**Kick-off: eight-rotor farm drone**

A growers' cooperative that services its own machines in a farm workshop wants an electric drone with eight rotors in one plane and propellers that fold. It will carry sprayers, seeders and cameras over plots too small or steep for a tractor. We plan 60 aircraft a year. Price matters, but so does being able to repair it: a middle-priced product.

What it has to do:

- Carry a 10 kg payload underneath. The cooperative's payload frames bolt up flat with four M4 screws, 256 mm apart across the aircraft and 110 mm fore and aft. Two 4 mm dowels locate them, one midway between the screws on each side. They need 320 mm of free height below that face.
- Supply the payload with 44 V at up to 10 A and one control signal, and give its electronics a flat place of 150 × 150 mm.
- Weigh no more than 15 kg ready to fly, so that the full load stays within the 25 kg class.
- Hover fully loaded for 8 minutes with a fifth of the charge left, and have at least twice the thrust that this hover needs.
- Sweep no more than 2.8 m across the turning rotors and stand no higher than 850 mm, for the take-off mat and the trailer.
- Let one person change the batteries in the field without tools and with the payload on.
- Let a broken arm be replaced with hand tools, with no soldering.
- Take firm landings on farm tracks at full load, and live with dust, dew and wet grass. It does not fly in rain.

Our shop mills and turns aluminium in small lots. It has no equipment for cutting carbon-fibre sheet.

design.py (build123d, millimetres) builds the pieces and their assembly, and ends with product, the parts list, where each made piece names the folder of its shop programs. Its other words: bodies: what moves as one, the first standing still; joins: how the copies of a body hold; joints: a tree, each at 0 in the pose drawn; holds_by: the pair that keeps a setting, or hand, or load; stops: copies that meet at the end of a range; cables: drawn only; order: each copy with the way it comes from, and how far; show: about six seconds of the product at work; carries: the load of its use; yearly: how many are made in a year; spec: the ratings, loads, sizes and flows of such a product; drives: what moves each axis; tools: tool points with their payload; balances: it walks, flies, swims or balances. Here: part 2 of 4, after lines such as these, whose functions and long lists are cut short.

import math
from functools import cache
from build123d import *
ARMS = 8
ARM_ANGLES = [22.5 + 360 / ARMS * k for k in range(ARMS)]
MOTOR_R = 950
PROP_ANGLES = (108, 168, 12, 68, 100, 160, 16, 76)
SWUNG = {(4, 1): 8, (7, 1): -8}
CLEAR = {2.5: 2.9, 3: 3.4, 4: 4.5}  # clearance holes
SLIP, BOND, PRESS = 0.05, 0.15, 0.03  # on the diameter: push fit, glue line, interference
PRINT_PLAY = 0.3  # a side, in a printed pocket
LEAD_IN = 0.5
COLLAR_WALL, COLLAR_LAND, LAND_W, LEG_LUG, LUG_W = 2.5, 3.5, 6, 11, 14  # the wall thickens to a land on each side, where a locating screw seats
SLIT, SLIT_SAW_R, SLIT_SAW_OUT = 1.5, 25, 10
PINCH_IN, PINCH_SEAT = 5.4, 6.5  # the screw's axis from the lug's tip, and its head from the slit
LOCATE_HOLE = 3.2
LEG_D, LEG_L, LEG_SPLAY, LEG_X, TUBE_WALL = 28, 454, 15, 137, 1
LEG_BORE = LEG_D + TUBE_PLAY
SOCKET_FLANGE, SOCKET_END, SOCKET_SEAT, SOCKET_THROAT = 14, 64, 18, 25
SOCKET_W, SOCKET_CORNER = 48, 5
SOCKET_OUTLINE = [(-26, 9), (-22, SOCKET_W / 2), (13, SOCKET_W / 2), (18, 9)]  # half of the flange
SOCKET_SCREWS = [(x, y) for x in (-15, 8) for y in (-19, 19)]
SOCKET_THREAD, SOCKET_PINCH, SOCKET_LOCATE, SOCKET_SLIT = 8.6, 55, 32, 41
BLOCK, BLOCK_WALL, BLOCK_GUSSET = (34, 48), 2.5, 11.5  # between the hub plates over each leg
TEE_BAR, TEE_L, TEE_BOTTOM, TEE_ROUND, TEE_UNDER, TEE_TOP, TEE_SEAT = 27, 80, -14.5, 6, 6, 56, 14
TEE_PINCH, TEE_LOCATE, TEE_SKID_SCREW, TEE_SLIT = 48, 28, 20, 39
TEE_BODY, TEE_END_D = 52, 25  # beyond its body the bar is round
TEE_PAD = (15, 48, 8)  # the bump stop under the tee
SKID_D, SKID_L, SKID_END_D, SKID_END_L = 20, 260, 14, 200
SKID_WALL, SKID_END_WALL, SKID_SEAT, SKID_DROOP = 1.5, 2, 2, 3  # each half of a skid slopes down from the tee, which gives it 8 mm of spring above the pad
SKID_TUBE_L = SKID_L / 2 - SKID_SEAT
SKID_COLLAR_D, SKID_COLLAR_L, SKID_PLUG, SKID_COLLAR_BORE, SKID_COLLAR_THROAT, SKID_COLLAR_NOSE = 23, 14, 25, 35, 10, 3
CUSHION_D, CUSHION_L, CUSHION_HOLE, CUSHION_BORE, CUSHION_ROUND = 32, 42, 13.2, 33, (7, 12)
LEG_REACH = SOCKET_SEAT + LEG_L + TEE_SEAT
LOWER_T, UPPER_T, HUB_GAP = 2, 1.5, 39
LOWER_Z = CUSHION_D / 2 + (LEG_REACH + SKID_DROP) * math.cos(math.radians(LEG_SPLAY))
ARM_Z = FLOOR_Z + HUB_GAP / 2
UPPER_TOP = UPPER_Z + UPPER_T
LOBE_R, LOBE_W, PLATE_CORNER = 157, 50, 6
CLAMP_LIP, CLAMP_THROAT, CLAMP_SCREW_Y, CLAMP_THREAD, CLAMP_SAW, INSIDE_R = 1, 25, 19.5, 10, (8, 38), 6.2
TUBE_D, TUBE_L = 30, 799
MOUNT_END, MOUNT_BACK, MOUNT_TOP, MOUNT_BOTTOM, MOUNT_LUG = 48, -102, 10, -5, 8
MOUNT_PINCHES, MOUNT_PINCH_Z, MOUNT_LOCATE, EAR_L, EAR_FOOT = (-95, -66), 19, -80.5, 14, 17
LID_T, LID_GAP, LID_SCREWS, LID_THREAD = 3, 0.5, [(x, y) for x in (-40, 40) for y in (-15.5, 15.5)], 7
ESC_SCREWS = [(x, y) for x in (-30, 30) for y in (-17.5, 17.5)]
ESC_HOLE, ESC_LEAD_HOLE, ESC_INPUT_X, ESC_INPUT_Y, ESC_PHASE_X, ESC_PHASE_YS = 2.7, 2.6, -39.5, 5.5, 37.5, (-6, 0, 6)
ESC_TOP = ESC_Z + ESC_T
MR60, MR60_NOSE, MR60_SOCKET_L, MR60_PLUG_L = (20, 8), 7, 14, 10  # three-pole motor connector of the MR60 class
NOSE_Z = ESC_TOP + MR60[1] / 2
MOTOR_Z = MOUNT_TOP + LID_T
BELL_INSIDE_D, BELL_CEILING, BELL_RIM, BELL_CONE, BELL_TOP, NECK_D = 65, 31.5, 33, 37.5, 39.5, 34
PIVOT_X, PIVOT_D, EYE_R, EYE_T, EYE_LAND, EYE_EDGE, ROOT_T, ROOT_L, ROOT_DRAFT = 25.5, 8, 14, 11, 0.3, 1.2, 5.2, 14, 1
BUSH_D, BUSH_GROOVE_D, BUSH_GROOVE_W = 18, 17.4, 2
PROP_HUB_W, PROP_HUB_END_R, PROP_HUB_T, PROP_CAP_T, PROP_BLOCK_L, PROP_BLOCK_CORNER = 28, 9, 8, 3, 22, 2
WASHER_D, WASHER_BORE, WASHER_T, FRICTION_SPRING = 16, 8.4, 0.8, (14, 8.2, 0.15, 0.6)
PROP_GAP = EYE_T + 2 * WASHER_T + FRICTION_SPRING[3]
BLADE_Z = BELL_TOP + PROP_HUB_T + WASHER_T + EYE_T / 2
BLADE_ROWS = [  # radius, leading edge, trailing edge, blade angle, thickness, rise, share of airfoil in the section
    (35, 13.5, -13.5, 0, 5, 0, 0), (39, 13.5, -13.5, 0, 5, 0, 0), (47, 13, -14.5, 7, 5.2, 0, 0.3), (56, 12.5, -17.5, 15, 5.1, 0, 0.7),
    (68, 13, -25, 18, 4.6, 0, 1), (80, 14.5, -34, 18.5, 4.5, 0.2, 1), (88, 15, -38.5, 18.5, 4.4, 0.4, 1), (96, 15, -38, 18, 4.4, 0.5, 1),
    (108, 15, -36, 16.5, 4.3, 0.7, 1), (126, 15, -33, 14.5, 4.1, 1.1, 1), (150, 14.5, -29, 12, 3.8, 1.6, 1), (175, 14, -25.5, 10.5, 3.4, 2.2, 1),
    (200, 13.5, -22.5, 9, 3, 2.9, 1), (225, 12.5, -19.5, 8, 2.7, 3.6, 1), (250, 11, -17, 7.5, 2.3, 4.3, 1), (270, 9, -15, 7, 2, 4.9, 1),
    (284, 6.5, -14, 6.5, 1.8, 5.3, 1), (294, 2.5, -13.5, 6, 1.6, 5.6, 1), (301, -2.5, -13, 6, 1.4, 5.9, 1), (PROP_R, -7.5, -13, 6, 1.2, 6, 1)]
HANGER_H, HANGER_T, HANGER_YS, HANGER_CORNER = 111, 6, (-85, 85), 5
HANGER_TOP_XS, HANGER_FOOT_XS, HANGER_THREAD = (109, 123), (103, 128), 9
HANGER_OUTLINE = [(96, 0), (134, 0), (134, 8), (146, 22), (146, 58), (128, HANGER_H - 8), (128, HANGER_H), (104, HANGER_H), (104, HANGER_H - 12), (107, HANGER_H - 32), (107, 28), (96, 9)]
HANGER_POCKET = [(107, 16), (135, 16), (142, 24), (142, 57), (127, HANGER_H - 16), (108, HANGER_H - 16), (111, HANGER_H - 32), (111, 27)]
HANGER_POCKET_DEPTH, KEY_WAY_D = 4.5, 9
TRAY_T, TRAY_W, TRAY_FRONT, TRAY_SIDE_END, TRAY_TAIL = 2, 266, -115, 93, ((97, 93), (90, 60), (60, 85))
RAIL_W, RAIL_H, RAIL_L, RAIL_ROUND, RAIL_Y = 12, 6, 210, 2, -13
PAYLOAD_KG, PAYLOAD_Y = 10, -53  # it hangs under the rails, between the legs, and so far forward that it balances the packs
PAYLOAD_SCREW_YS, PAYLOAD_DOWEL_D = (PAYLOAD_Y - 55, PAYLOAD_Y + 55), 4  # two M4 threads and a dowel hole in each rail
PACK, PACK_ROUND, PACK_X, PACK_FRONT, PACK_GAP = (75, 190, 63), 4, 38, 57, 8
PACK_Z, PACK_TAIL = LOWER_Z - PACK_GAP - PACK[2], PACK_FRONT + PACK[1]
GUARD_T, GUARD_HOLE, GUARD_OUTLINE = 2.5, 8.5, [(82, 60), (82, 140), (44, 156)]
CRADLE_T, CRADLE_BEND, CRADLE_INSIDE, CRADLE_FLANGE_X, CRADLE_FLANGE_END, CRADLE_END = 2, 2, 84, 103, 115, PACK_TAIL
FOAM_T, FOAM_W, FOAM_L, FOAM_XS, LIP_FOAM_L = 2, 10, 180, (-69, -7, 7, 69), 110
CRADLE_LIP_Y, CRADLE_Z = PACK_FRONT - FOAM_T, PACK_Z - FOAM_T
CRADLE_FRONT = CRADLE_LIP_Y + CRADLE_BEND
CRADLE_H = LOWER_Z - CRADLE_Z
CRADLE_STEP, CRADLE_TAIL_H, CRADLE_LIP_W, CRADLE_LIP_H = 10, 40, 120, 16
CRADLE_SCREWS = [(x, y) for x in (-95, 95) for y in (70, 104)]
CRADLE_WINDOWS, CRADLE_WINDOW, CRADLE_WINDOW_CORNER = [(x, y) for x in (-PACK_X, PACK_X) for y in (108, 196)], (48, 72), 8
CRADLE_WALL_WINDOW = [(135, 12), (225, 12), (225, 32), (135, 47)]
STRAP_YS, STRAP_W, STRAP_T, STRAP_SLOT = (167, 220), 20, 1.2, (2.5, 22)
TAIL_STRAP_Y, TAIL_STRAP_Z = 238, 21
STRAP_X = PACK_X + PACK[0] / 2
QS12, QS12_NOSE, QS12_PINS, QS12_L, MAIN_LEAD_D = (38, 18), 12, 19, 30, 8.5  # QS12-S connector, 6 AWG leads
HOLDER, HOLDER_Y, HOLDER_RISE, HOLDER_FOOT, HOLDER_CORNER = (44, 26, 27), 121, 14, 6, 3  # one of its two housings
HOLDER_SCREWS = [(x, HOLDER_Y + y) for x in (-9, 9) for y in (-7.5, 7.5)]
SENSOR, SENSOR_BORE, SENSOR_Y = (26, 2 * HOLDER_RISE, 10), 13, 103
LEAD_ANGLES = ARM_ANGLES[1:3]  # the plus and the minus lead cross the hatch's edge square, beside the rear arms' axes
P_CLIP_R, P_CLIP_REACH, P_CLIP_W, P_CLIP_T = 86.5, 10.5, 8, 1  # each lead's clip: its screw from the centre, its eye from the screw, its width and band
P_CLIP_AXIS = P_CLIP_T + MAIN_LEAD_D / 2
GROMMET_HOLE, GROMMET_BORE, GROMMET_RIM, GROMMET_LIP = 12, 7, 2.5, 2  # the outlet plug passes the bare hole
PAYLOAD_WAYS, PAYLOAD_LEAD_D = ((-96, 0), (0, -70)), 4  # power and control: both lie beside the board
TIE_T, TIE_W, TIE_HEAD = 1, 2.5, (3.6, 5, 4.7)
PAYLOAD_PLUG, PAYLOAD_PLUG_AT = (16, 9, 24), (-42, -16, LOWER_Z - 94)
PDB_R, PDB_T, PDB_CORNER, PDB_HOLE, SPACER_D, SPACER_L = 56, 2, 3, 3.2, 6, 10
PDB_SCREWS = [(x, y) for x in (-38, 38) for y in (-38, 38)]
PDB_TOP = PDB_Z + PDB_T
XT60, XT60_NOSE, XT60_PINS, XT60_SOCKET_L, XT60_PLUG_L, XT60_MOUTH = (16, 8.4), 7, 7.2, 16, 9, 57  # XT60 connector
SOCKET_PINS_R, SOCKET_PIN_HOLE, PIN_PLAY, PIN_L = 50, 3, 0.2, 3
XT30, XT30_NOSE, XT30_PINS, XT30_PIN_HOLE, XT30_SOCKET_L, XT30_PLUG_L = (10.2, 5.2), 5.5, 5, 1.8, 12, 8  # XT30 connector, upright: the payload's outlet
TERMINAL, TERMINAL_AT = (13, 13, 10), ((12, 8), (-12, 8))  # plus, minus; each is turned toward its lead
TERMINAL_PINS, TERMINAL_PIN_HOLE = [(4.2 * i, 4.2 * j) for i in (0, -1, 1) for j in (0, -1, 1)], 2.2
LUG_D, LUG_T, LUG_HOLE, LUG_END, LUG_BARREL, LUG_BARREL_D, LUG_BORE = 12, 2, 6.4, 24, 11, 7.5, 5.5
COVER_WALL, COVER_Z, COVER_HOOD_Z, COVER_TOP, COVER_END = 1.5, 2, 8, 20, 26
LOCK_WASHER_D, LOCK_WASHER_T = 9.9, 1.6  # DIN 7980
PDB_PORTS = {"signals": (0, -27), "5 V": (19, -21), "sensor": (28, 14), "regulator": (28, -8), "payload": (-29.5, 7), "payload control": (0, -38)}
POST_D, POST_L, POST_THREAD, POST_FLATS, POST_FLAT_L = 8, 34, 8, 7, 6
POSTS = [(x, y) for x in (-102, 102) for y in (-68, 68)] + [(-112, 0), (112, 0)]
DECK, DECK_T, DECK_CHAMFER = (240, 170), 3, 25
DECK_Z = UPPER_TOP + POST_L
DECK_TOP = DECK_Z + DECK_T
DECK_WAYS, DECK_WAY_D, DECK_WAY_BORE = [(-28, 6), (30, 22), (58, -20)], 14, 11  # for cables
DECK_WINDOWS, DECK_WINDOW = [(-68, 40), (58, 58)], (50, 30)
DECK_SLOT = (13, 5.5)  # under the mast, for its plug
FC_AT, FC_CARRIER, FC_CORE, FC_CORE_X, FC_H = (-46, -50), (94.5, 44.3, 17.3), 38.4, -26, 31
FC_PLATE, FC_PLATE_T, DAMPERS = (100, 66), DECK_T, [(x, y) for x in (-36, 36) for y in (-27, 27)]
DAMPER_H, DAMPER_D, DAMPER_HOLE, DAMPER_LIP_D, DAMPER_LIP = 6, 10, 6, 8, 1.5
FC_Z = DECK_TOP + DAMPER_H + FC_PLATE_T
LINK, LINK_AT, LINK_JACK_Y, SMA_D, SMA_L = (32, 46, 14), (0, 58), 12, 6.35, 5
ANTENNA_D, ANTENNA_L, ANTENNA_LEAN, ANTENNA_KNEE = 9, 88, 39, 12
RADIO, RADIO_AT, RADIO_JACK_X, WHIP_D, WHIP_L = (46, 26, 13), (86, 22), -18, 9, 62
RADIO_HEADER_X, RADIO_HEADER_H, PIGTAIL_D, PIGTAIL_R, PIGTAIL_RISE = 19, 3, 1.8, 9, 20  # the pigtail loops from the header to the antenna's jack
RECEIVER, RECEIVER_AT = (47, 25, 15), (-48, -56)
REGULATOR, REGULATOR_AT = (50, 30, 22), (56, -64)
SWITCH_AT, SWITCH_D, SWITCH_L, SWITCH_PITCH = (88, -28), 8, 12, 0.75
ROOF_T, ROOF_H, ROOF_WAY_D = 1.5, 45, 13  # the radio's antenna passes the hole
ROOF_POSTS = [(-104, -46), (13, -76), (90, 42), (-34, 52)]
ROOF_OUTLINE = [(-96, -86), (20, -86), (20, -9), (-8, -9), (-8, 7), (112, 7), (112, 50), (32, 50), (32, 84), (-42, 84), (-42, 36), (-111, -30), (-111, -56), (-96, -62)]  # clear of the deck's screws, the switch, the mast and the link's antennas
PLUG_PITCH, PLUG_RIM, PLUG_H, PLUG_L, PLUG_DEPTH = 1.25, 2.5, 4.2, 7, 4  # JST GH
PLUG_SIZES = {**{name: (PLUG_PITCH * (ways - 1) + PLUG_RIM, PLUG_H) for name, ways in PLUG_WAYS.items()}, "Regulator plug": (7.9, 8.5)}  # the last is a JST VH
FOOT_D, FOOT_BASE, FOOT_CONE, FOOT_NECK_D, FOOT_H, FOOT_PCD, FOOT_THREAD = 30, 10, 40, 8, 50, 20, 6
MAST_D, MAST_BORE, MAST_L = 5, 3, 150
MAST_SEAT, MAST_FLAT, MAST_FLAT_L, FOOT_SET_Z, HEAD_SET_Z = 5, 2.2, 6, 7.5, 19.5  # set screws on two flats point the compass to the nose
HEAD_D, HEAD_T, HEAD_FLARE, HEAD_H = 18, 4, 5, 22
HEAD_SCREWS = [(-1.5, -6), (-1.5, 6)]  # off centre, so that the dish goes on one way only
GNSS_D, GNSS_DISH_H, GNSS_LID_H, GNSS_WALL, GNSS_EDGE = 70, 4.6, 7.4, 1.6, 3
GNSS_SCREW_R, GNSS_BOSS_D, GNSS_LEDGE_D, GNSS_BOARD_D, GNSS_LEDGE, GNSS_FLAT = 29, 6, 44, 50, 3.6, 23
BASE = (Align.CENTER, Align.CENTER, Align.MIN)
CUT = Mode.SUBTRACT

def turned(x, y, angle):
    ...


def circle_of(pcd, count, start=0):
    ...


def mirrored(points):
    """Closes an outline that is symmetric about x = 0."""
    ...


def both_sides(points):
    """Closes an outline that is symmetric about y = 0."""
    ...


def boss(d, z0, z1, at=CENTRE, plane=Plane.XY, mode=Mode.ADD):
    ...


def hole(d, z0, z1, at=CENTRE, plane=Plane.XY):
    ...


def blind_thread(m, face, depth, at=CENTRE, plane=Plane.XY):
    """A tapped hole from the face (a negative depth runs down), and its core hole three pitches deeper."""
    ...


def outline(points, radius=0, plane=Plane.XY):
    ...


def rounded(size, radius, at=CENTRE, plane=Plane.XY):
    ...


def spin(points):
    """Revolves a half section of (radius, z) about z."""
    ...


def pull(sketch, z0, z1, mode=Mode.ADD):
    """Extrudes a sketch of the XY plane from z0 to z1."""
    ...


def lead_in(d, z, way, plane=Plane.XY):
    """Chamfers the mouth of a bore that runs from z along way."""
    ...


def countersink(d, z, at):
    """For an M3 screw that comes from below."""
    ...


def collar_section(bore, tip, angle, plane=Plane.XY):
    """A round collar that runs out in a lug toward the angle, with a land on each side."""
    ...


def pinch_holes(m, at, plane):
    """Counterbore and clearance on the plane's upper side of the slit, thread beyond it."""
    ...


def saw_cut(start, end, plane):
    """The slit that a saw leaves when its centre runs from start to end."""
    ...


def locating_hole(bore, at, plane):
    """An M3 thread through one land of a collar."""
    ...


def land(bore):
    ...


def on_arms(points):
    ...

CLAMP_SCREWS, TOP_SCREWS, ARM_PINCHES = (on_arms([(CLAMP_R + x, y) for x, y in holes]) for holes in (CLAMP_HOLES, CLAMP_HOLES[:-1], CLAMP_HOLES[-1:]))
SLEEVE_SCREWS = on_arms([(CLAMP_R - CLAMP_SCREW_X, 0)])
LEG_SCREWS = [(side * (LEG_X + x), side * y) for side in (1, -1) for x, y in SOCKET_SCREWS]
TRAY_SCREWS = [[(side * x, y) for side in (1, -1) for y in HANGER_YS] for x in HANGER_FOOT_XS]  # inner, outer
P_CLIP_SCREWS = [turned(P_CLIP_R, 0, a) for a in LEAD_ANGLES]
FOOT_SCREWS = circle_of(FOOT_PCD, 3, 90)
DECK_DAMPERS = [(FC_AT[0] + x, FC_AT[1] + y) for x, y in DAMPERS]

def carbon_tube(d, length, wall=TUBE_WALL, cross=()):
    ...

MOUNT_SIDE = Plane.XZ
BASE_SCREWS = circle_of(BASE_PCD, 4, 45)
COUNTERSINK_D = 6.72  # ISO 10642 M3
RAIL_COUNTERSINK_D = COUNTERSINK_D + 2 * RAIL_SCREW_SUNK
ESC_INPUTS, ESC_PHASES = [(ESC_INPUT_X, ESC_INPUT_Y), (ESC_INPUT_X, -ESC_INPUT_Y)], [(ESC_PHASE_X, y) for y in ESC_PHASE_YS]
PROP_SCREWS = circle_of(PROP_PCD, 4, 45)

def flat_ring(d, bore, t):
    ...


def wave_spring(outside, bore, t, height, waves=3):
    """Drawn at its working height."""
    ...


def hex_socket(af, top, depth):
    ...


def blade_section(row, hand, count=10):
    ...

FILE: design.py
@cache
def blade(hand):
    """24 x 8 inch, about its pivot; hand 1 turns anticlockwise. At top speed the eye bears 19 MPa across its section and 46 beside the bush; twice the pull does not break it.
    The blades are weighed and fitted in pairs within 0.1 g, and each rotor is then balanced with epoxy putty inside the bell's rim."""
    with BuildPart() as part:
        loft([blade_section(row, hand) for row in BLADE_ROWS])
        with BuildSketch() as root:
            Circle(EYE_R)
            Rectangle(ROOT_L, 2 * EYE_R, align=(Align.MIN, Align.CENTER))
        extrude(amount=ROOT_T / 2, both=True, taper=ROOT_DRAFT)
        for side in (1, -1):
            with Locations(Pos(0, 0, side * ROOT_T / 2) * Rot(90 - side * 90, 0, 0)):
                Cone(EYE_R - EYE_LAND, EYE_R - EYE_EDGE, (EYE_T - ROOT_T) / 2, align=BASE)
        hole(BUSH_GROOVE_D, -EYE_T, EYE_T)
        for side in (1, -1):
            hole(BUSH_D, side * BUSH_GROOVE_W / 2, side * EYE_T)
    return part.part


def make_blade_ccw():
    return blade(1)


def make_blade_cw():
    return blade(-1)


def make_blade_bush():
    """The blade is moulded round it and keys into its groove."""
    with BuildPart() as bush:
        boss(BUSH_GROOVE_D, -EYE_T / 2, EYE_T / 2)
        for side in (1, -1):
            boss(BUSH_D, side * BUSH_GROOVE_W / 2, side * EYE_T / 2)
        hole(PIVOT_D, -EYE_T, EYE_T)
    return bush.part


def make_blade_washer():
    return flat_ring(WASHER_D, WASHER_BORE, WASHER_T)


def make_friction_spring():
    """Free, it stands 1.08 high; its 25 N keep a parked blade where it is put."""
    return wave_spring(*FRICTION_SPRING)


# ================================================================ landing gear
SOCKET_TOP = Plane.XY.rotated((0, LEG_SPLAY, 0))
SOCKET_SIDE, TEE_SIDE = Plane.XZ, Plane.YZ
LEG_TIP = LEG_D / 2 + LEG_LUG
SAW_CENTRE = LEG_TIP + SLIT_SAW_OUT
LEG_PINCH = LEG_TIP - PINCH_IN


def socket_flange():
    return outline(both_sides(SOCKET_OUTLINE), SOCKET_CORNER)


def make_leg_socket():
    """z is the leg's axis; the slanted top face lies under the lower plate."""
    with BuildPart() as socket:
        pull(socket_flange(), -SOCKET_FLANGE, SOCKET_FLANGE)
        split(bisect_by=SOCKET_TOP, keep=Keep.BOTTOM)
        pull(collar_section(LEG_D, LEG_TIP, 180), -SOCKET_END, -SOCKET_FLANGE)
        hole(LEG_BORE, -SOCKET_END, -SOCKET_SEAT)
        lead_in(LEG_BORE, -SOCKET_END, 1)
        hole(SOCKET_THROAT, -SOCKET_SEAT, SOCKET_FLANGE)
        blind_thread(4, 0, -SOCKET_THREAD, SOCKET_SCREWS, SOCKET_TOP)
        saw_cut((-SAW_CENTRE, -2 * SOCKET_END), (-SAW_CENTRE, -SOCKET_SLIT), SOCKET_SIDE)
        pinch_holes(4, [(-LEG_PINCH, -SOCKET_PINCH)], SOCKET_SIDE)
        locating_hole(LEG_D, [(0, -SOCKET_LOCATE)], SOCKET_SIDE)
    return socket.part


BLOCK_X = sum(x for x, _ in SOCKET_SCREWS) / len(SOCKET_SCREWS)
BLOCK_HOLES = [(x - BLOCK_X, y) for x, y in SOCKET_SCREWS]


def block_window():
    x, y = (size / 2 - BLOCK_WALL for size in BLOCK)
    return outline(mirrored([(x - BLOCK_GUSSET, -y), (x, BLOCK_GUSSET - y), (x, y - BLOCK_GUSSET), (x - BLOCK_GUSSET, y)]), INSIDE_R)


def make_leg_block():
    """The socket's screws run through it, so that both hub plates bear a landing."""
    with BuildPart() as block:
        box_unit((*BLOCK, HUB_GAP), SOCKET_CORNER)
        pull(block_window(), 0, HUB_GAP, CUT)
        hole(CLEAR[4], 0, HUB_GAP, BLOCK_HOLES)
    return block.part


def make_leg_tube():
    with BuildPart() as tube:
        add(carbon_tube(LEG_D, LEG_L, cross=[TEE_LOCATE - TEE_SEAT]))
        hole(LOCATE_HOLE, 0, LEG_D, [(0, LEG_L + SOCKET_SEAT - SOCKET_LOCATE)], SOCKET_SIDE)
    return tube.part


def tee_shoulder():
    return outline(mirrored([(TEE_BAR / 2, -TEE_BODY / 2), (land(LEG_D), -LAND_W / 2), (land(LEG_D), LAND_W / 2), (TEE_BAR / 2, TEE_BODY / 2)]))


SKID_PLANES = [Plane(Rot(side * (90 + SKID_DROOP), 0, 0)) for side in (-1, 1)]  # z runs out along each half of the skid


def make_skid_tee():
    """z is the leg's axis and y the skid's."""
    with BuildPart() as tee:
        with Locations((0, 0, TEE_BOTTOM)):
            Box(TEE_BAR, TEE_L, TEE_BAR / 2 - TEE_BOTTOM, align=BASE)
        fillet(tee.edges().filter_by(Axis.Y).group_by(Axis.Z)[0], TEE_ROUND)
        pull(tee_shoulder(), TEE_UNDER, TEE_BAR / 2)
        pull(collar_section(LEG_D, LEG_TIP, 90), TEE_BAR / 2, TEE_TOP)
        hole(LEG_BORE, TEE_SEAT, TEE_TOP)
        lead_in(LEG_BORE, TEE_TOP, -1)
        for plane in SKID_PLANES:
            hole(2 * TEE_BAR, TEE_BODY / 2, TEE_L, plane=plane)
            boss(TEE_END_D, TEE_BODY / 2, TEE_L / 2, plane=plane)
            hole(SKID_D + BOND, SKID_SEAT, TEE_L, plane=plane)
            hole(3, 0, TEE_BAR, [(0, TEE_SKID_SCREW)], Plane(plane.location * Location(TEE_SIDE)))
        saw_cut((SAW_CENTRE, 2 * TEE_TOP), (SAW_CENTRE, TEE_SLIT), TEE_SIDE)
        pinch_holes(3, [(LEG_PINCH, TEE_PINCH)], TEE_SIDE)
        locating_hole(LEG_D, [(0, TEE_LOCATE)], TEE_SIDE)
    return tee.part


def make_tee_pad():
    with BuildPart() as pad:
        Box(*TEE_PAD, align=(Align.CENTER, Align.CENTER, Align.MAX))
    return pad.part


def make_skid_tube():
    return carbon_tube(SKID_D, SKID_TUBE_L, SKID_WALL, cross=[TEE_SKID_SCREW - SKID_SEAT])


def make_skid_end():
    return carbon_tube(SKID_END_D, SKID_END_L, SKID_END_WALL)


def make_skid_collar():
    plug, r, bore, floor = SKID_D / 2 - SKID_WALL - BOND / 2, SKID_COLLAR_D / 2, (SKID_END_D + BOND) / 2, SKID_COLLAR_L - SKID_COLLAR_BORE
    with BuildPart() as collar:
        spin([(SKID_COLLAR_THROAT / 2, -SKID_PLUG), (plug - LEAD_IN, -SKID_PLUG), (plug, LEAD_IN - SKID_PLUG), (plug, 0), (r, 0), (r, SKID_COLLAR_L - SKID_COLLAR_NOSE), (r - SKID_COLLAR_NOSE, SKID_COLLAR_L),
              (bore + LEAD_IN, SKID_COLLAR_L), (bore, SKID_COLLAR_L - LEAD_IN), (bore, floor), (SKID_COLLAR_THROAT / 2, floor)])
    return collar.part


def make_cushion():
    with BuildPart() as cushion:
        boss(CUSHION_D, 0, CUSHION_L)
        for end, radius in zip((0, -1), CUSHION_ROUND):
            fillet(cushion.edges().filter_by(GeomType.CIRCLE).sort_by(Axis.Z)[end], radius)
        hole(CUSHION_HOLE, 0, CUSHION_BORE)
    return cushion.part


# ================================================================ tray and packs
def hanger_pocket():
    return outline(HANGER_POCKET, 3.5)


KEY_WAY = tuple(a + b for a, b in zip((LEG_X, HANGER_H), turned(-LEG_PINCH, -SOCKET_PINCH, LEG_SPLAY)))


def make_hanger():
    """x runs outward, y up from the tray; a key reaches the leg's pinch screw through its web."""
    with BuildPart() as hanger:
        with BuildSketch() as side:
            Polygon(*HANGER_OUTLINE, align=None)
            fillet(side.vertices().filter_by(lambda v: 0 < v.Y < HANGER_H), HANGER_CORNER)
        extrude(amount=HANGER_T / 2, both=True)
        pull(hanger_pocket(), HANGER_T / 2 - HANGER_POCKET_DEPTH, HANGER_T / 2, CUT)
        hole(KEY_WAY_D, -HANGER_T, HANGER_T, [KEY_WAY])
        blind_thread(3, -HANGER_H, HANGER_THREAD, [(x, 0) for x in HANGER_TOP_XS], Plane.XZ)
        blind_thread(3, 0, -HANGER_THREAD, [(x, 0) for x in HANGER_FOOT_XS], Plane.XZ)
    return hanger.part


def make_tray():
    with BuildPart() as tray:
        pull(outline(mirrored([(TRAY_W / 2, TRAY_FRONT), (TRAY_W / 2, TRAY_SIDE_END), *TRAY_TAIL]), 4), 0, TRAY_T)
        hole(CLEAR[3], 0, TRAY_T, TRAY_SCREWS[0] + TRAY_SCREWS[1])
    return tray.part


def make_tray_rail():
    """The payload seats on its underside."""
    screws_at = [(0, y - RAIL_Y) for y in HANGER_YS]
    with BuildPart() as rail:
        extrude(rounded((RAIL_W, RAIL_H), RAIL_ROUND, plane=Plane.XZ), RAIL_L / 2, both=True)
        hole(CLEAR[3], -RAIL_H, RAIL_H, screws_at)
        countersink(RAIL_COUNTERSINK_D, -RAIL_H / 2, screws_at)
        hole(4, -RAIL_H, RAIL_H, [(0, y - RAIL_Y) for y in PAYLOAD_SCREW_YS])
        hole(PAYLOAD_DOWEL_D, -RAIL_H, RAIL_H, [(0, PAYLOAD_Y - RAIL_Y)])
    return rail.part


def cradle_slots():
    return rounded(STRAP_SLOT, 0.5, [(side * (STRAP_X + STRAP_T / 2), y) for side in (1, -1) for y in STRAP_YS])


def cradle_windows():
    return rounded(CRADLE_WINDOW, CRADLE_WINDOW_CORNER, CRADLE_WINDOWS)


def cradle_wall_openings():
    """A window, and the slot for the tail strap, drawn in y and z."""
    with BuildSketch() as sketch:
        add(outline(CRADLE_WALL_WINDOW, CRADLE_WINDOW_CORNER))
        add(rounded(STRAP_SLOT, 0.5, [(TAIL_STRAP_Y, TAIL_STRAP_Z)]))
    return sketch.sketch


def make_cradle():
    """z = 0 is its floor."""
    t, inside, outside = CRADLE_T, CRADLE_INSIDE, CRADLE_INSIDE + CRADLE_T
    bends = lambda sketch, corners: sketch.vertices().filter_by(lambda v: any(math.dist((abs(v.X), v.Y), c) < 0.01 for c in corners))
    with BuildPart() as cradle:
        with BuildSketch(Plane.XZ.offset(-CRADLE_FRONT)) as channel:
            half = [(outside, -t), (outside, CRADLE_H - t), (CRADLE_FLANGE_X, CRADLE_H - t), (CRADLE_FLANGE_X, CRADLE_H), (inside, CRADLE_H), (inside, 0)]
            Polygon(*mirrored(half), align=None)
            fillet(bends(channel, [(inside, 0), (outside, CRADLE_H - t)]), CRADLE_BEND)
            fillet(bends(channel, [(outside, -t), (inside, CRADLE_H)]), CRADLE_BEND + t)
        extrude(amount=CRADLE_END - CRADLE_FRONT, dir=(0, 1, 0))
        taper = [(CRADLE_FLANGE_END, CRADLE_H + 1), (CRADLE_FLANGE_END, CRADLE_H - CRADLE_STEP), (CRADLE_END, CRADLE_TAIL_H), (CRADLE_END, CRADLE_H + 1)]
        extrude(outline(taper, plane=Plane.YZ), 2 * CRADLE_FLANGE_X, both=True, mode=CUT)
        with BuildSketch(Plane.YZ) as lip:
            Polygon((CRADLE_FRONT + 1, -t), (CRADLE_FRONT + 1, 0), (CRADLE_LIP_Y, 0), (CRADLE_LIP_Y, CRADLE_LIP_H), (CRADLE_LIP_Y - t, CRADLE_LIP_H), (CRADLE_LIP_Y - t, -t), align=None)
            fillet(bends(lip, [(CRADLE_LIP_Y, 0)]), CRADLE_BEND)
            fillet(bends(lip, [(CRADLE_LIP_Y - t, -t)]), CRADLE_BEND + t)
        extrude(amount=CRADLE_LIP_W / 2, both=True)
        pull(cradle_windows(), -t, 0, CUT)
        pull(cradle_slots(), -t, 0, CUT)
        extrude(cradle_wall_openings().moved(Location(Plane.YZ)), CRADLE_FLANGE_X, both=True, mode=CUT)
        hole(CLEAR[4], CRADLE_H - t, CRADLE_H, CRADLE_SCREWS)
    return cradle.part


def make_pack_guard():
    """A smooth ceiling for the packs: the screw heads lie sunk in its holes."""
    (side, front), *_ = GUARD_OUTLINE
    with BuildPart() as guard:
        pull(outline(mirrored(GUARD_OUTLINE), PLATE_CORNER), 0, GUARD_T)
        hole(GUARD_HOLE, 0, GUARD_T, [(x, y) for x, y in CLAMP_SCREWS + SLEEVE_SCREWS if abs(x) < side and y > front])
    return guard.part


def box_unit(size, radius, z0=0):
    pull(rounded(size, radius), z0, z0 + size[2])


def make_pack():
    with BuildPart() as pack:
        Box(*PACK, align=(Align.CENTER, Align.MIN, Align.MIN))
        fillet(pack.edges(), PACK_ROUND)
    return pack.part


def foam_tape(length):
    with BuildPart() as tape:
        Box(FOAM_W, length, FOAM_T, align=BASE)
    return tape.part


def make_floor_foam():
    return foam_tape(FOAM_L)


def make_lip_foam():
    return foam_tape(LIP_FOAM_L)

def make_strap():
    inside, middle = (2 * STRAP_X, PACK[2] + FOAM_T + CRADLE_T), [(0, (PACK[2] - FOAM_T - CRADLE_T) / 2)]
    with BuildPart() as strap:
        with BuildSketch(Plane.XZ) as loop:
            with Locations(*middle):
                Rectangle(*inside)
            fillet(loop.vertices().group_by(Axis.Y)[-1], PACK_ROUND)
            hollow = loop.sketch_local
            offset(amount=STRAP_T)
            add(hollow, mode=CUT)
        extrude(amount=STRAP_W / 2, both=True)
    return strap.part


def make_tail_strap():
    """It runs behind both packs, through the slot in each wall and back on itself, and draws the packs against the lip."""
    t, wall, slot = STRAP_T, CRADLE_INSIDE + CRADLE_T, TAIL_STRAP_Y + STRAP_SLOT[0] / 2
    corner, run = STRAP_X - PACK_ROUND * (2 - math.sqrt(2)), PACK_TAIL - slot + t  # it leaves the pack's round edge at 45 degrees
    with BuildPart() as strap:
        with BuildSketch():
            Polygon(*mirrored([(corner, PACK_TAIL), (corner + run, slot - t), (wall + t, slot - t), (wall + t, CRADLE_END + t), (corner + t / 2, PACK_TAIL + 2 * t)]), align=None)
            for side in (1, -1):
                eye = [(corner + t / 2, PACK_TAIL + t), (corner + run + t / 2, slot), (wall, slot), (wall, CRADLE_END)]
                Polygon(*[(side * x, y) for x, y in eye][::side], align=None, mode=CUT)
        extrude(amount=STRAP_W / 2, both=True)
    return strap.part


def keyed(size, less=0.0):
    """The outline of a power plug, across x: two cut corners let it in one way only."""
    w, h, key = size[0] / 2 - less, size[1] / 2 - less, size[1] / 4
    return outline([(-w, -h), (w - key, -h), (w, key - h), (w, h - key), (w - key, h), (-w, h)], plane=Plane.YZ)


def xt_socket(size, length, nose):
    """Its mouth is at x = 0 and faces +x."""
    with BuildPart() as socket:
        extrude(keyed(size), length, dir=(-1, 0, 0))
        extrude(keyed(size, 1), nose, dir=(-1, 0, 0), mode=CUT)
    return socket.part


def xt_plug(size, length, nose):
    with BuildPart() as plug:
        extrude(keyed(size), length, dir=(1, 0, 0))
        extrude(keyed(size, 1), nose, dir=(-1, 0, 0))
    return plug.part


def make_pack_socket():
    return xt_socket(QS12, QS12_L, QS12_NOSE)


def make_pack_plug():
    return xt_plug(QS12, QS12_L - QS12_NOSE, QS12_NOSE)


def make_arm_socket():
    with BuildPart() as socket:
        add(xt_socket(XT60, XT60_SOCKET_L, XT60_NOSE))
        boss(SOCKET_PIN_HOLE - PIN_PLAY, -XT60[1] / 2 - PIN_L, 1 - XT60[1] / 2, [(SOCKET_PINS_R - XT60_MOUTH, side * XT60_PINS / 2) for side in (1, -1)])
    return socket.part


def make_arm_plug():
    return xt_plug(XT60, XT60_PLUG_L, XT60_NOSE)


def make_motor_socket():
    with BuildPart() as socket:
        add(xt_socket(MR60, MR60_SOCKET_L, MR60_NOSE))
        boss(ESC_LEAD_HOLE - PIN_PLAY, -MR60[1] / 2 - PIN_L, 1 - MR60[1] / 2, [(x - MOUNT_END, y) for x, y in ESC_PHASES])
    return socket.part


def make_motor_plug():
    return xt_plug(MR60, MR60_PLUG_L, MR60_NOSE)


def make_payload_plug():
    return xt_socket(PAYLOAD_PLUG, PAYLOAD_PLUG[2], XT60_NOSE)


def make_outlet_socket():
    with BuildPart() as socket:
        add(xt_socket(XT30, XT30_SOCKET_L, XT30_NOSE))
        boss(XT30_PIN_HOLE - PIN_PLAY, -XT30_SOCKET_L - PIN_L, -XT30_SOCKET_L, [(side * XT30_PINS / 2, 0) for side in (1, -1)], Plane.YZ)
    return socket.part


def make_outlet_plug():
    return xt_plug(XT30, XT30_PLUG_L, XT30_NOSE)


def make_lead_clip():
    """Drawn shut on its lead, which runs along y; its screw is at the origin. On its post it holds the lead 9 mm above the hatch's edging, and 5 even if the lead is drawn taut."""
    eye = [(P_CLIP_REACH, P_CLIP_AXIS)]
    with BuildPart() as clip:
        boss(P_CLIP_W, 0, 2 * P_CLIP_T)
        Box(P_CLIP_REACH, P_CLIP_W, 2 * P_CLIP_T, align=(Align.MIN, Align.CENTER, Align.MIN))
        boss(MAIN_LEAD_D + 2 * P_CLIP_T, -P_CLIP_W / 2, P_CLIP_W / 2, eye, Plane.XZ)
        hole(MAIN_LEAD_D, -P_CLIP_W, P_CLIP_W, eye, Plane.XZ)
        hole(CLEAR[3], 0, 2 * P_CLIP_T)
    return clip.part


def make_plug_holder():
    """Two housings on one foot; x runs along the sockets, which are bedded in epoxy on the pockets' floors."""
    width, length, height = HOLDER
    with BuildPart() as holder:
        Box(length, 2 * PACK_X, HOLDER_FOOT, align=BASE)
        extrude(rounded((width, height), HOLDER_CORNER, [(side * PACK_X, height / 2) for side in (1, -1)], Plane.YZ), length / 2, both=True)
        for side in (1, -1):
            extrude(keyed(QS12, -PRINT_PLAY).moved(Pos(0, side * PACK_X, HOLDER_RISE + PRINT_PLAY)), length, both=True, mode=CUT)
        hole(CLEAR[3], 0, HOLDER_FOOT, [(y - HOLDER_Y, x) for x, y in HOLDER_SCREWS])
    return holder.part


# ================================================================ power distribution
OUTLET_PINS = [(PDB_PORTS["payload"][0], PDB_PORTS["payload"][1] + side * XT30_PINS / 2) for side in (-1, 1)]  # minus, plus


def terminal_pins(angle):
    return [turned(u, v, angle) for u, v in TERMINAL_PINS]


def make_power_board():
    with BuildPart() as board:
        pull(outline(circle_of(2 * PDB_R / math.cos(math.pi / ARMS), ARMS), PDB_CORNER), 0, PDB_T)
        hole(PDB_HOLE, 0, PDB_T, PDB_SCREWS)
        hole(SOCKET_PIN_HOLE, 0, PDB_T, on_arms([(SOCKET_PINS_R, side * XT60_PINS / 2) for side in (1, -1)]))
        hole(TERMINAL_PIN_HOLE, 0, PDB_T, [(x + u, y + v) for (x, y), a in zip(TERMINAL_AT, LEAD_ANGLES) for u, v in terminal_pins(a)])
        hole(XT30_PIN_HOLE, 0, PDB_T, OUTLET_PINS)
    return board.part


def make_board_spacer():
    return flat_ring(SPACER_D, 3, SPACER_L)


def make_main_terminal():
    with BuildPart() as terminal:
        box_unit(TERMINAL, 1)
        hole(6, 1, TERMINAL[2])
        boss(TERMINAL_PIN_HOLE - PIN_PLAY, -PIN_L, 0, TERMINAL_PINS)
    return terminal.part


def make_cable_lug():
    """The lead leaves along +x."""
    barrel, axis = LUG_END - LUG_BARREL, [(0, LUG_BARREL_D / 2)]
    with BuildPart() as lug:
        boss(LUG_D, 0, LUG_T)
        Box(LUG_D / 2 + 0.1, LUG_D, LUG_T, align=(Align.MIN, Align.CENTER, Align.MIN))
        hole(LUG_HOLE, 0, LUG_T)
        loft([rounded((LUG_D, LUG_T), 0.2 * LUG_T, [(0, LUG_T / 2)], Plane.YZ.offset(LUG_D / 2)), rounded((LUG_BARREL_D, LUG_BARREL_D), LUG_BARREL_D / 2 - 0.02, axis, Plane.YZ.offset(barrel))])
        boss(LUG_BARREL_D, barrel, LUG_END, axis, Plane.YZ)
        hole(LUG_BORE, barrel, LUG_END, axis, Plane.YZ)
        hole(1.6, LUG_BARREL_D / 2, LUG_BARREL_D, [(barrel + 1.3, 0)])  # to see that the wire is home
    return lug.part


def make_terminal_cover():
    """Pushed down over terminal, screw and lug; the lead leaves along +x."""
    width, inside = TERMINAL[0] + 2 * COVER_WALL, TERMINAL[0] - PRESS
    with BuildPart() as cover:
        pull(rounded((width, width), 1 + COVER_WALL), COVER_Z, COVER_TOP)
        with Locations((0, 0, COVER_HOOD_Z)):
            Box(COVER_END, width, COVER_TOP - COVER_HOOD_Z, align=(Align.MIN, Align.CENTER, Align.MIN))
        chamfer(cover.edges().group_by(Axis.Z)[-1], 0.8)
        pull(rounded((inside, inside), 1), COVER_Z, COVER_TOP - COVER_WALL, CUT)
        with Locations((0, 0, COVER_HOOD_Z)):
            Box(COVER_END, inside, COVER_TOP - COVER_WALL - COVER_HOOD_Z, align=(Align.MIN, Align.CENTER, Align.MIN), mode=CUT)
    return cover.part


def make_lock_washer():
    """Drawn pressed flat."""
    with BuildPart() as washer:
        add(flat_ring(LOCK_WASHER_D, LOCK_WASHER_D - 2 * LOCK_WASHER_T, LOCK_WASHER_T))
        with Locations(Location((LOCK_WASHER_D / 2, 0, LOCK_WASHER_T / 2), (30, 0, 0))):
            Box(LOCK_WASHER_D / 2, 0.3, 4 * LOCK_WASHER_T, mode=CUT)
    return washer.part


def make_cable_tie():
    """Drawn tight round a payload lead, it stands on the grommet and keeps a pull off the board."""
    with BuildPart() as tie:
        Cylinder(PAYLOAD_LEAD_D / 2 + TIE_T, TIE_W)
        pull(rounded(TIE_HEAD, 1, [((PAYLOAD_LEAD_D + TIE_HEAD[0]) / 2 + 0.2, 0)]), -TIE_HEAD[2] / 2, TIE_HEAD[2] / 2)
        hole(PAYLOAD_LEAD_D, -TIE_W, TIE_W)
    return tie.part


def make_current_sensor():
    with BuildPart() as sensor:
        box_unit(SENSOR, 3)
        hole(SENSOR_BORE, 0, SENSOR[2])
    return sensor.part


def grommet(panel, way=GROMMET_HOLE, bore=GROMMET_BORE):
    """The panel lies from z = 0 to its thickness."""
    with BuildPart() as ring:
        for z in (-GROMMET_LIP, panel):
            boss(way + GROMMET_RIM, z, z + GROMMET_LIP)
        boss(way, 0, panel)
        chamfer([ring.edges().filter_by(GeomType.CIRCLE).sort_by(Axis.Z)[k] for k in (0, -1)], 0.8)
        hole(bore, -GROMMET_LIP, panel + GROMMET_LIP)
    return ring.part


def make_plate_grommet():
    return grommet(LOWER_T)


def make_deck_grommet():
    return grommet(DECK_T, DECK_WAY_D, DECK_WAY_BORE)


# ================================================================ deck and avionics
def make_deck():
    x, y = DECK[0] / 2, DECK[1] / 2
    with BuildPart() as deck:
        pull(outline(mirrored([(x - DECK_CHAMFER, -y), (x, DECK_CHAMFER - y), (x, y - DECK_CHAMFER), (x - DECK_CHAMFER, y)]), PLATE_CORNER), 0, DECK_T)
        pull(rounded(DECK_WINDOW, PLATE_CORNER, DECK_WINDOWS), 0, DECK_T, CUT)
        with BuildSketch():
            SlotOverall(*DECK_SLOT)
        extrude(amount=DECK_T, mode=CUT)
        hole(CLEAR[3], 0, DECK_T, POSTS + FOOT_SCREWS + ROOF_POSTS)
        hole(DAMPER_HOLE, 0, DECK_T, DECK_DAMPERS)
        hole(SWITCH_D + 0.2, 0, DECK_T, [SWITCH_AT])
        hole(DECK_WAY_D, 0, DECK_T, DECK_WAYS)
    return deck.part


def make_deck_post():
    with BuildPart() as post:
        boss(POST_D, 0, POST_L)
        chamfer(post.edges().filter_by(GeomType.CIRCLE), LEAD_IN)
        with Locations(*[(0, side * (POST_FLATS + POST_D) / 2, POST_L - POST_FLAT_L) for side in (1, -1)]):
            Box(POST_D, POST_D, POST_FLAT_L, align=BASE, mode=CUT)  # for a spanner
        blind_thread(3, 0, POST_THREAD)
        blind_thread(3, POST_L, -POST_THREAD)
    return post.part


def make_roof():
    """It keeps dew off the avionics, and its open sides let their heat out. The mast stands in its notch: with the antennas unscrewed, it slides off toward -x."""
    with BuildPart() as roof:
        pull(outline(ROOF_OUTLINE, PLATE_CORNER), 0, ROOF_T)
        hole(CLEAR[3], 0, ROOF_T, ROOF_POSTS)
        hole(ROOF_WAY_D, 0, ROOF_T, [(RADIO_AT[0] + RADIO_JACK_X, RADIO_AT[1])])
    return roof.part


def make_roof_post():
    with BuildPart() as post:
        boss(SPACER_D, 0, ROOF_H)
        blind_thread(3, 0, POST_THREAD)
        blind_thread(3, ROOF_H, -POST_THREAD)
    return post.part


def make_controller_plate():
    with BuildPart() as plate:
        pull(rounded(FC_PLATE, PLATE_CORNER), 0, FC_PLATE_T)
        hole(DAMPER_HOLE, 0, FC_PLATE_T, DAMPERS)
    return plate.part


def make_damper():
    """Buttons into the deck below and the controller's plate above."""
    lip, neck, ball, low, high = DAMPER_LIP_D / 2, DAMPER_HOLE / 2, DAMPER_D / 2, -DECK_T, DAMPER_H + FC_PLATE_T
    with BuildPart() as damper:
        spin([(1.8, low - DAMPER_LIP), (neck, low - DAMPER_LIP), (lip, low), (neck, low), (neck, 0), (lip, 0), (ball, 2), (ball, DAMPER_H - 2), (lip, DAMPER_H), (neck, DAMPER_H),
              (neck, high), (lip, high), (neck, high + DAMPER_LIP), (1.8, high + DAMPER_LIP)])
    return damper.part


def port(plug, size, facing, along):
    """A socket for that plug in the side of a box that faces that azimuth, half way up: its x points out."""
    reach = size[0 if facing % 180 == 0 else 1] / 2
    return plug, Rot(0, 0, facing) * Pos(reach, along, size[2] / 2)


FC_PORTS = {"signals": port("Output plug", FC_CARRIER, 270, 22), "5 V": port("Signal plug", FC_CARRIER, 270, 8), "second 5 V": port("Signal plug", FC_CARRIER, 270, 36),
            "receiver": port("Receiver plug", FC_CARRIER, 270, -6), "radio": port("Serial plug", FC_CARRIER, 0, 10), "switch": port("Switch plug", FC_CARRIER, 0, -6),
            "link": port("Serial plug", FC_CARRIER, 90, 2), "gnss": port("GNSS plug", FC_CARRIER, 90, -18)}
LINK_PORTS = {"data": port("Serial plug", LINK, 180, 14), "12 V": port("Link plug", LINK, 0, -14)}
RADIO_PORTS = {"data": port("Serial plug", RADIO, 270, -6)}
RECEIVER_PORTS = {"data": port("Receiver plug", RECEIVER, 270, -4)}
REGULATOR_PORTS = {"supply": port("Regulator plug", REGULATOR, 180, -7)}


def plug_section(plug, grip=0.0):
    w, h = ((size + grip) / 2 for size in PLUG_SIZES[plug])
    return outline([(-w, -h), (w, -h), (w, h - 1), (w - 1, h), (1 - w, h), (-w, h - 1)], plane=Plane.YZ)


def sockets(ports):
    for plug, place in ports.values():
        extrude(plug_section(plug).moved(place), PLUG_DEPTH, dir=-Plane(place).x_dir, mode=CUT)


def make_signal_plug(name):
    """Each kind has its own number of ways, and fits no socket of another kind."""
    with BuildPart() as plug:
        extrude(plug_section(name, PRESS).moved(Pos(-PLUG_DEPTH, 0, 0)), PLUG_L, dir=(1, 0, 0))
    return plug.part


def make_flight_controller():
    with BuildPart() as unit:
        box_unit(FC_CARRIER, 4)
        pull(rounded((FC_CORE, FC_CORE), 3, [(FC_CORE_X, 0)]), FC_CARRIER[2], FC_H)
        chamfer(unit.edges().group_by(Axis.Z)[-1], 1)
        pull(rounded((10, 4.5), 0.5, [(x, y) for x in (6, 20, 34) for y in (-13, -4.5, 4.5, 13)]), FC_CARRIER[2] - 3, FC_CARRIER[2], CUT)  # spare sockets
        sockets(FC_PORTS)
    return unit.part


def make_data_link():
    with BuildPart() as unit:
        box_unit(LINK, 3)
        pull(rounded((2, LINK[1] - 10), 0.5, [(x, 0) for x in range(-10, 11, 5)]), LINK[2] - 1.5, LINK[2], CUT)
        boss(SMA_D, -LINK[0] / 2 - SMA_L, LINK[0] / 2 + SMA_L, [(LINK_JACK_Y, LINK[2] / 2)], Plane.YZ)  # SMA jacks, 1/4-36
        sockets(LINK_PORTS)
    return unit.part


def make_link_antenna():
    """Screws on along z; its knuckle leans the rod toward +x."""
    r = ANTENNA_D / 2
    with BuildPart() as antenna:
        boss(ANTENNA_D, 0, ANTENNA_KNEE)
        with Locations((0, 0, ANTENNA_KNEE)):
            Sphere(r + 1)
        with Locations(Pos(0, 0, ANTENNA_KNEE) * Rot(0, 90 - ANTENNA_LEAN, 0)):
            Cone(r + 0.4, r - 0.4, ANTENNA_L, align=BASE)
        fillet(antenna.edges().filter_by(GeomType.CIRCLE).sort_by(Axis.X)[-1], 3)
        hole(SMA_D, 0, SMA_L + 0.5)
    return antenna.part


def make_telemetry_radio():
    with BuildPart() as unit:
        box_unit(RADIO, 1.5)
        pull(rounded((22, 18), 1, [(2, 0)]), RADIO[2], RADIO[2] + 6)  # screening can
        pull(rounded((5, 20), 0.5, [(RADIO_HEADER_X, 0)]), RADIO[2], RADIO[2] + RADIO_HEADER_H)
        boss(SMA_D, RADIO[2], RADIO[2] + SMA_L, [(RADIO_JACK_X, 0)])  # SMA jack, 1/4-36
        sockets(RADIO_PORTS)
    return unit.part


def make_radio_antenna():
    with BuildPart() as antenna:
        boss(WHIP_D, 0, WHIP_L)
        fillet(antenna.edges().sort_by(Axis.Z)[-1], 3.5)
        boss(WHIP_D + 1, 10, 20)
        hole(SMA_D, 0, SMA_L + 0.5)
    return antenna.part


def make_receiver():
    with BuildPart() as unit:
        box_unit(RECEIVER, 2)
        sockets(RECEIVER_PORTS)
    return unit.part


def make_regulator():
    with BuildPart() as unit:
        box_unit(REGULATOR, 2)
        pull(rounded((2.5, 2 * REGULATOR[1]), 0.5, [(x, 0) for x in range(-20, 21, 5)]), 0, 6, CUT)  # fins
        sockets(REGULATOR_PORTS)
    return unit.part


def make_arming_switch():
    with BuildPart() as switch:
        spin([(0, -SWITCH_L), (SWITCH_D / 2, -SWITCH_L), (SWITCH_D / 2, 0), (5.5, 0), (5.5, 2), (3, 2), (3, 5), (2.5, 5.5), (0, 5.5)])
    return switch.part


def make_mast_foot():
    neck = FOOT_NECK_D / 2
    with BuildPart() as foot:
        spin([(MAST_BORE / 2, 0), (FOOT_D / 2, 0), (FOOT_D / 2, FOOT_BASE), (neck, FOOT_CONE), (neck, FOOT_H - LEAD_IN), (neck - LEAD_IN, FOOT_H), (MAST_BORE / 2, FOOT_H)])
        hole(MAST_D + BOND, MAST_SEAT, FOOT_H)
        hole(3, 0, FOOT_D, [(0, FOOT_SET_Z)], Plane.YZ)
        blind_thread(3, 0, FOOT_THREAD, FOOT_SCREWS)
    return foot.part


def make_mast():
    """The contacts of the GNSS lead are drawn through it before they are clicked into their plug; after that, with the roof off, foot, mast and head come off the deck as one."""
    with BuildPart() as mast:
        add(carbon_tube(MAST_D, MAST_L, (MAST_D - MAST_BORE) / 2))
        with Locations(*[(MAST_FLAT, 0, z) for z in (0, MAST_L - MAST_FLAT_L)]):
            Box(MAST_D, MAST_D, MAST_FLAT_L, align=(Align.MIN, Align.CENTER, Align.MIN), mode=CUT)
    return mast.part


GNSS_SCREWS = circle_of(2 * GNSS_SCREW_R, 3, 90)


def make_mast_head():
    neck, under = FOOT_NECK_D / 2, HEAD_H - HEAD_T
    with BuildPart() as head:
        spin([(0, 0), (neck - LEAD_IN, 0), (neck, LEAD_IN), (neck, under - HEAD_FLARE), (HEAD_D / 2, under), (HEAD_D / 2, HEAD_H), (0, HEAD_H)])
        hole(MAST_D + BOND, 0, HEAD_H)
        hole(2.5, 0, HEAD_D, [(0, HEAD_SET_Z)], Plane.YZ)
        hole(2.5, 0, HEAD_H, HEAD_SCREWS)
    return head.part


def gnss_board(play=0.0):
    """Its flat faces the nose."""
    with BuildSketch() as sketch:
        Circle(GNSS_BOARD_D / 2 + play)
        with Locations((0, -GNSS_FLAT - play)):
            Rectangle(GNSS_BOARD_D, GNSS_BOARD_D, align=(Align.CENTER, Align.MAX), mode=CUT)
    return sketch.sketch


def make_gnss_dish():
    with BuildPart() as dish:
        boss(GNSS_D, 0, GNSS_DISH_H)
        chamfer(dish.edges().sort_by(Axis.Z)[0], GNSS_EDGE / 2)
        pull(gnss_board(PRINT_PLAY), GNSS_LEDGE, GNSS_DISH_H, CUT)
        hole(GNSS_LEDGE_D, GNSS_WALL, GNSS_LEDGE)
        boss(GNSS_D - 2 * (GNSS_WALL + PRINT_PLAY), GNSS_DISH_H, GNSS_DISH_H + 1)  # the lip that centres the lid
        hole(GNSS_D - 4 * GNSS_WALL, GNSS_DISH_H, GNSS_DISH_H + 1)
        hole(GNSS_BOSS_D + 1, GNSS_DISH_H, GNSS_DISH_H + 1, GNSS_SCREWS)
        hole(MAST_BORE + 1, 0, GNSS_WALL)
        hole(CLEAR[2.5], 0, GNSS_WALL, HEAD_SCREWS)
        hole(2.5, 0, GNSS_DISH_H, GNSS_SCREWS)
    return dish.part


def make_gnss_lid():
    with BuildPart() as lid:
        boss(GNSS_D, 0, GNSS_LID_H)
        chamfer(lid.edges().sort_by(Axis.Z)[-1], GNSS_EDGE / 2)
        hole(GNSS_D - 2 * GNSS_WALL, 0, GNSS_LID_H - GNSS_WALL)
        boss(GNSS_BOSS_D, 0, GNSS_LID_H - GNSS_WALL, GNSS_SCREWS)
        hole(1.7, 0, GNSS_LID_H - GNSS_WALL - 0.5, GNSS_SCREWS)
    return lid.part


def make_gnss_module():
    with BuildPart() as module:
        pull(gnss_board(), 0, 1.6)
        pull(rounded((25, 25), 2), 1.6, 5.6)  # ceramic patch
    return module.part


# ================================================================ standard fasteners: the origin lies under the head, or on the top face of a countersunk or set screw
CAP_HEADS = {2.5: (4.5, 2), 3: (5.5, 2.5), 4: (7, 3)}  # ISO 4762: head, key
BUTTON_HEADS = {2.5: (4.7, 1.4, 1.5), 3: (5.7, 1.65, 2), 4: (7.6, 2.2, 2.5), 6: (10.5, 3.3, 4)}  # ISO 7380: head, height, key
PAN_HEADS = {2.2: (4.2, 1.8)}
SET_KEYS = {2.5: 1.3, 3: 1.5}  # ISO 4026


def shank(m, length):
    return [(0, -length), (0.38 * m, -length), (m / 2, 0.12 * m - length)]


@cache
def make_screw(name):
    kind, size = name.split()
    m, length = map(float, size.lstrip("M").split("x"))
    with BuildPart() as screw:
        if kind == "ISO4762":
            d, key = CAP_HEADS[m]
            spin([*shank(m, length), (m / 2, 0), (d / 2, 0), (d / 2, 0.9 * m), (0.45 * d, m), (0, m)])
            hex_socket(key, m, 0.55 * m)
        elif kind == "ISO7380":
            d, h, key = BUTTON_HEADS[m]
            spin([*shank(m, length), (m / 2, 0), (d / 2, 0), (d / 2, 0.15 * h), (0.44 * d, 0.5 * h), (0.34 * d, 0.82 * h), (0.23 * d, h), (0, h)])
            hex_socket(key, h, 0.6 * h)
        elif kind == "ISO4026":
            spin([(0, -length), (0.3 * m, -length), (m / 2, 0.2 * m - length), (m / 2, -0.1 * m), (0.4 * m, 0), (0, 0)])
            hex_socket(SET_KEYS[m], 0, 0.6 * m)
        elif kind == "ISO10642":
            spin([*shank(m, length), (m / 2, (m - COUNTERSINK_D) / 2), (COUNTERSINK_D / 2, 0), (0, 0)])
            hex_socket(2, 0, 1.3)
        else:
            d, h = PAN_HEADS[m]
            spin([(0, -length), (0.1 * m, -length), (m / 2, 0.8 * m - length), (m / 2, 0), (d / 2, 0), (d / 2, 0.55 * h), (d / 3, h), (0, h)])
            for angle in (0, 90):
                with Locations(Pos(0, 0, h / 2) * Rot(0, 0, angle)):
                    Box(m, m / 4, h, align=BASE, mode=CUT)
    return screw.part


def hex_nut(m, af, h, collar=0):
    with BuildPart() as nut:
        with BuildSketch():
            RegularPolygon(af / 2, 6, major_radius=False)
        extrude(amount=h)
        if collar:
            boss(af - 0.4, h, h + collar)
        hole(m, 0, h + collar)
    return nut.part


def make_lock_nut():
    return hex_nut(4, 7, 3.2, 1.8)  # ISO 10511


def make_holder_nut():
    return hex_nut(3, 5.5, 2.4, 1.6)  # ISO 10511


def make_switch_nut():
    return hex_nut(SWITCH_D, 13, 4)  # ISO 4035


# ================================================================ where the copies stand
FLIP = Rot(180, 0, 0)
Z_TO_X = Location(Plane.YZ)
ARM = [Pos(0, 0, ARM_Z) * Rot(0, 0, a) for a in ARM_ANGLES]
UNIT = [arm * Pos(MOTOR_R, 0, 0) for arm in ARM]
MOTOR = [unit * Pos(0, 0, MOTOR_Z) for unit in UNIT]
ROTOR = [motor * Rot(0, 0, p - a) for motor, p, a in zip(MOTOR, PROP_ANGLES, ARM_ANGLES)]
PIVOT = [[rotor * Rot(0, 0, 180 * i) * Pos(PIVOT_X, 0, BLADE_Z) * Rot(0, 0, SWUNG.get((k, i), 0)) for i in range(2)] for k, rotor in enumerate(ROTOR)]
PLUGGED = [Pos(0, 0, PDB_TOP + XT60[1] / 2) * Rot(0, 0, a) * Pos(XT60_MOUTH, 0, 0) for a in ARM_ANGLES]
LEG = [Rot(0, 0, a) * Pos(LEG_X, 0, LOWER_Z) * Rot(0, -LEG_SPLAY, 0) for a in (0, 180)]
TEE = [leg * Pos(0, 0, -LEG_REACH) for leg in LEG]
SKID_HALF = [tee * plane.location for tee in TEE for plane in SKID_PLANES]
HOLDER_PLACE = Pos(0, HOLDER_Y, UPPER_TOP) * Rot(0, 0, 90)
PACK_PLUGGED = [HOLDER_PLACE * Pos(QS12_L / 2, side * PACK_X, HOLDER_RISE) for side in (-1, 1)]
TERMINALS = [Pos(*p, PDB_TOP) * Rot(0, 0, a) for p, a in zip(TERMINAL_AT, LEAD_ANGLES)]
LEAD_CLIPS = [Pos(*p, UPPER_TOP + SPACER_L) * Rot(0, 0, a - side * 90) for p, a, side in zip(P_CLIP_SCREWS, LEAD_ANGLES, (1, -1))]
OUTLET_PLUGGED = Pos(*PDB_PORTS["payload"], PDB_TOP + XT30_SOCKET_L) * Rot(0, -90, 0)
MOTOR_PLUGGED = [unit * Pos(MOUNT_END, 0, NOSE_Z) for unit in UNIT]
FC_PLACE, LINK_PLACE, RADIO_PLACE = Pos(*FC_AT, FC_Z), Pos(*LINK_AT, DECK_TOP), Pos(*RADIO_AT, DECK_TOP)
RECEIVER_PLACE, REGULATOR_PLACE = Pos(*RECEIVER_AT, DECK_Z - RECEIVER[2]), Pos(*REGULATOR_AT, DECK_Z - REGULATOR[2])
HOSTS = (("Flight controller", FC_PLACE, FC_PORTS), ("Data link", LINK_PLACE, LINK_PORTS), ("Telemetry radio", RADIO_PLACE, RADIO_PORTS), ("Receiver", RECEIVER_PLACE, RECEIVER_PORTS),
         ("Regulator", REGULATOR_PLACE, REGULATOR_PORTS))
SIGNAL_PLUGS = {plug: {(host, name): place * at for host, place, ports in HOSTS for name, (kind, at) in ports.items() if kind == plug} for plug in PLUG_SIZES}
PROP_TOP = BELL_TOP + PROP_HUB_T + PROP_GAP + PROP_CAP_T

SCREWS = {  # name: standard, and the place of each copy. Black stainless; each one that runs in metal is set with medium thread lock, and so is each blade bolt
    "Lower clamp screw": ("ISO7380 M4x10", [Pos(*p, LOWER_Z) * FLIP for p in CLAMP_SCREWS]),
    "Upper clamp screw": ("ISO7380 M4x10", [Pos(*p, UPPER_TOP) for p in TOP_SCREWS]),
    "Arm pinch screw": ("ISO4762 M4x30", [Pos(*p, UPPER_TOP) for p in ARM_PINCHES]),
    "Sleeve screw": ("ISO7380 M4x12", [Pos(*p, LOWER_Z) * FLIP for p in SLEEVE_SCREWS]),
    "Mount pinch screw": ("ISO4762 M3x16", [u * MOUNT_SIDE.location * Pos(x, MOUNT_PINCH_Z, PINCH_SEAT) for u in UNIT for x in MOUNT_PINCHES]),
    "Mount locating screw": ("ISO7380 M3x5", [u * MOUNT_SIDE.location * Pos(MOUNT_LOCATE, 0, land(TUBE_D)) for u in UNIT]),
    "Controller screw": ("ISO4762 M2.5x6", [u * Pos(*p, ESC_TOP) for u in UNIT for p in ESC_SCREWS]),
    "Motor plate screw": ("ISO7380 M3x8", [m * Pos(*p) for m in MOTOR for p in LID_SCREWS]),
    "Motor screw": ("ISO10642 M3x8", [m * Pos(*p, -LID_T) * FLIP for m in MOTOR for p in BASE_SCREWS]),
    "Propeller screw": ("ISO7380 M3x30", [r * Pos(*p, PROP_TOP) for r in ROTOR for p in PROP_SCREWS]),
    "Socket screw": ("ISO4762 M4x50", [Pos(*p, UPPER_TOP) for p in LEG_SCREWS]),
    "Leg pinch screw": ("ISO4762 M4x12", [leg * SOCKET_SIDE.location * Pos(-LEG_PINCH, -SOCKET_PINCH, PINCH_SEAT) for leg in LEG]),
    "Leg locating screw": ("ISO7380 M3x6", [leg * SOCKET_SIDE.location * Pos(0, -SOCKET_LOCATE, land(LEG_D)) for leg in LEG]),
    "Tee pinch screw": ("ISO4762 M3x16", [tee * TEE_SIDE.location * Pos(LEG_PINCH, TEE_PINCH, PINCH_SEAT) for tee in TEE]),
    "Tee locating screw": ("ISO7380 M3x6", [tee * TEE_SIDE.location * Pos(0, TEE_LOCATE, land(LEG_D)) for tee in TEE]),
    "Skid locating screw": ("ISO7380 M3x6", [half * TEE_SIDE.location * Pos(0, TEE_SKID_SCREW, TEE_BAR / 2) for half in SKID_HALF]),
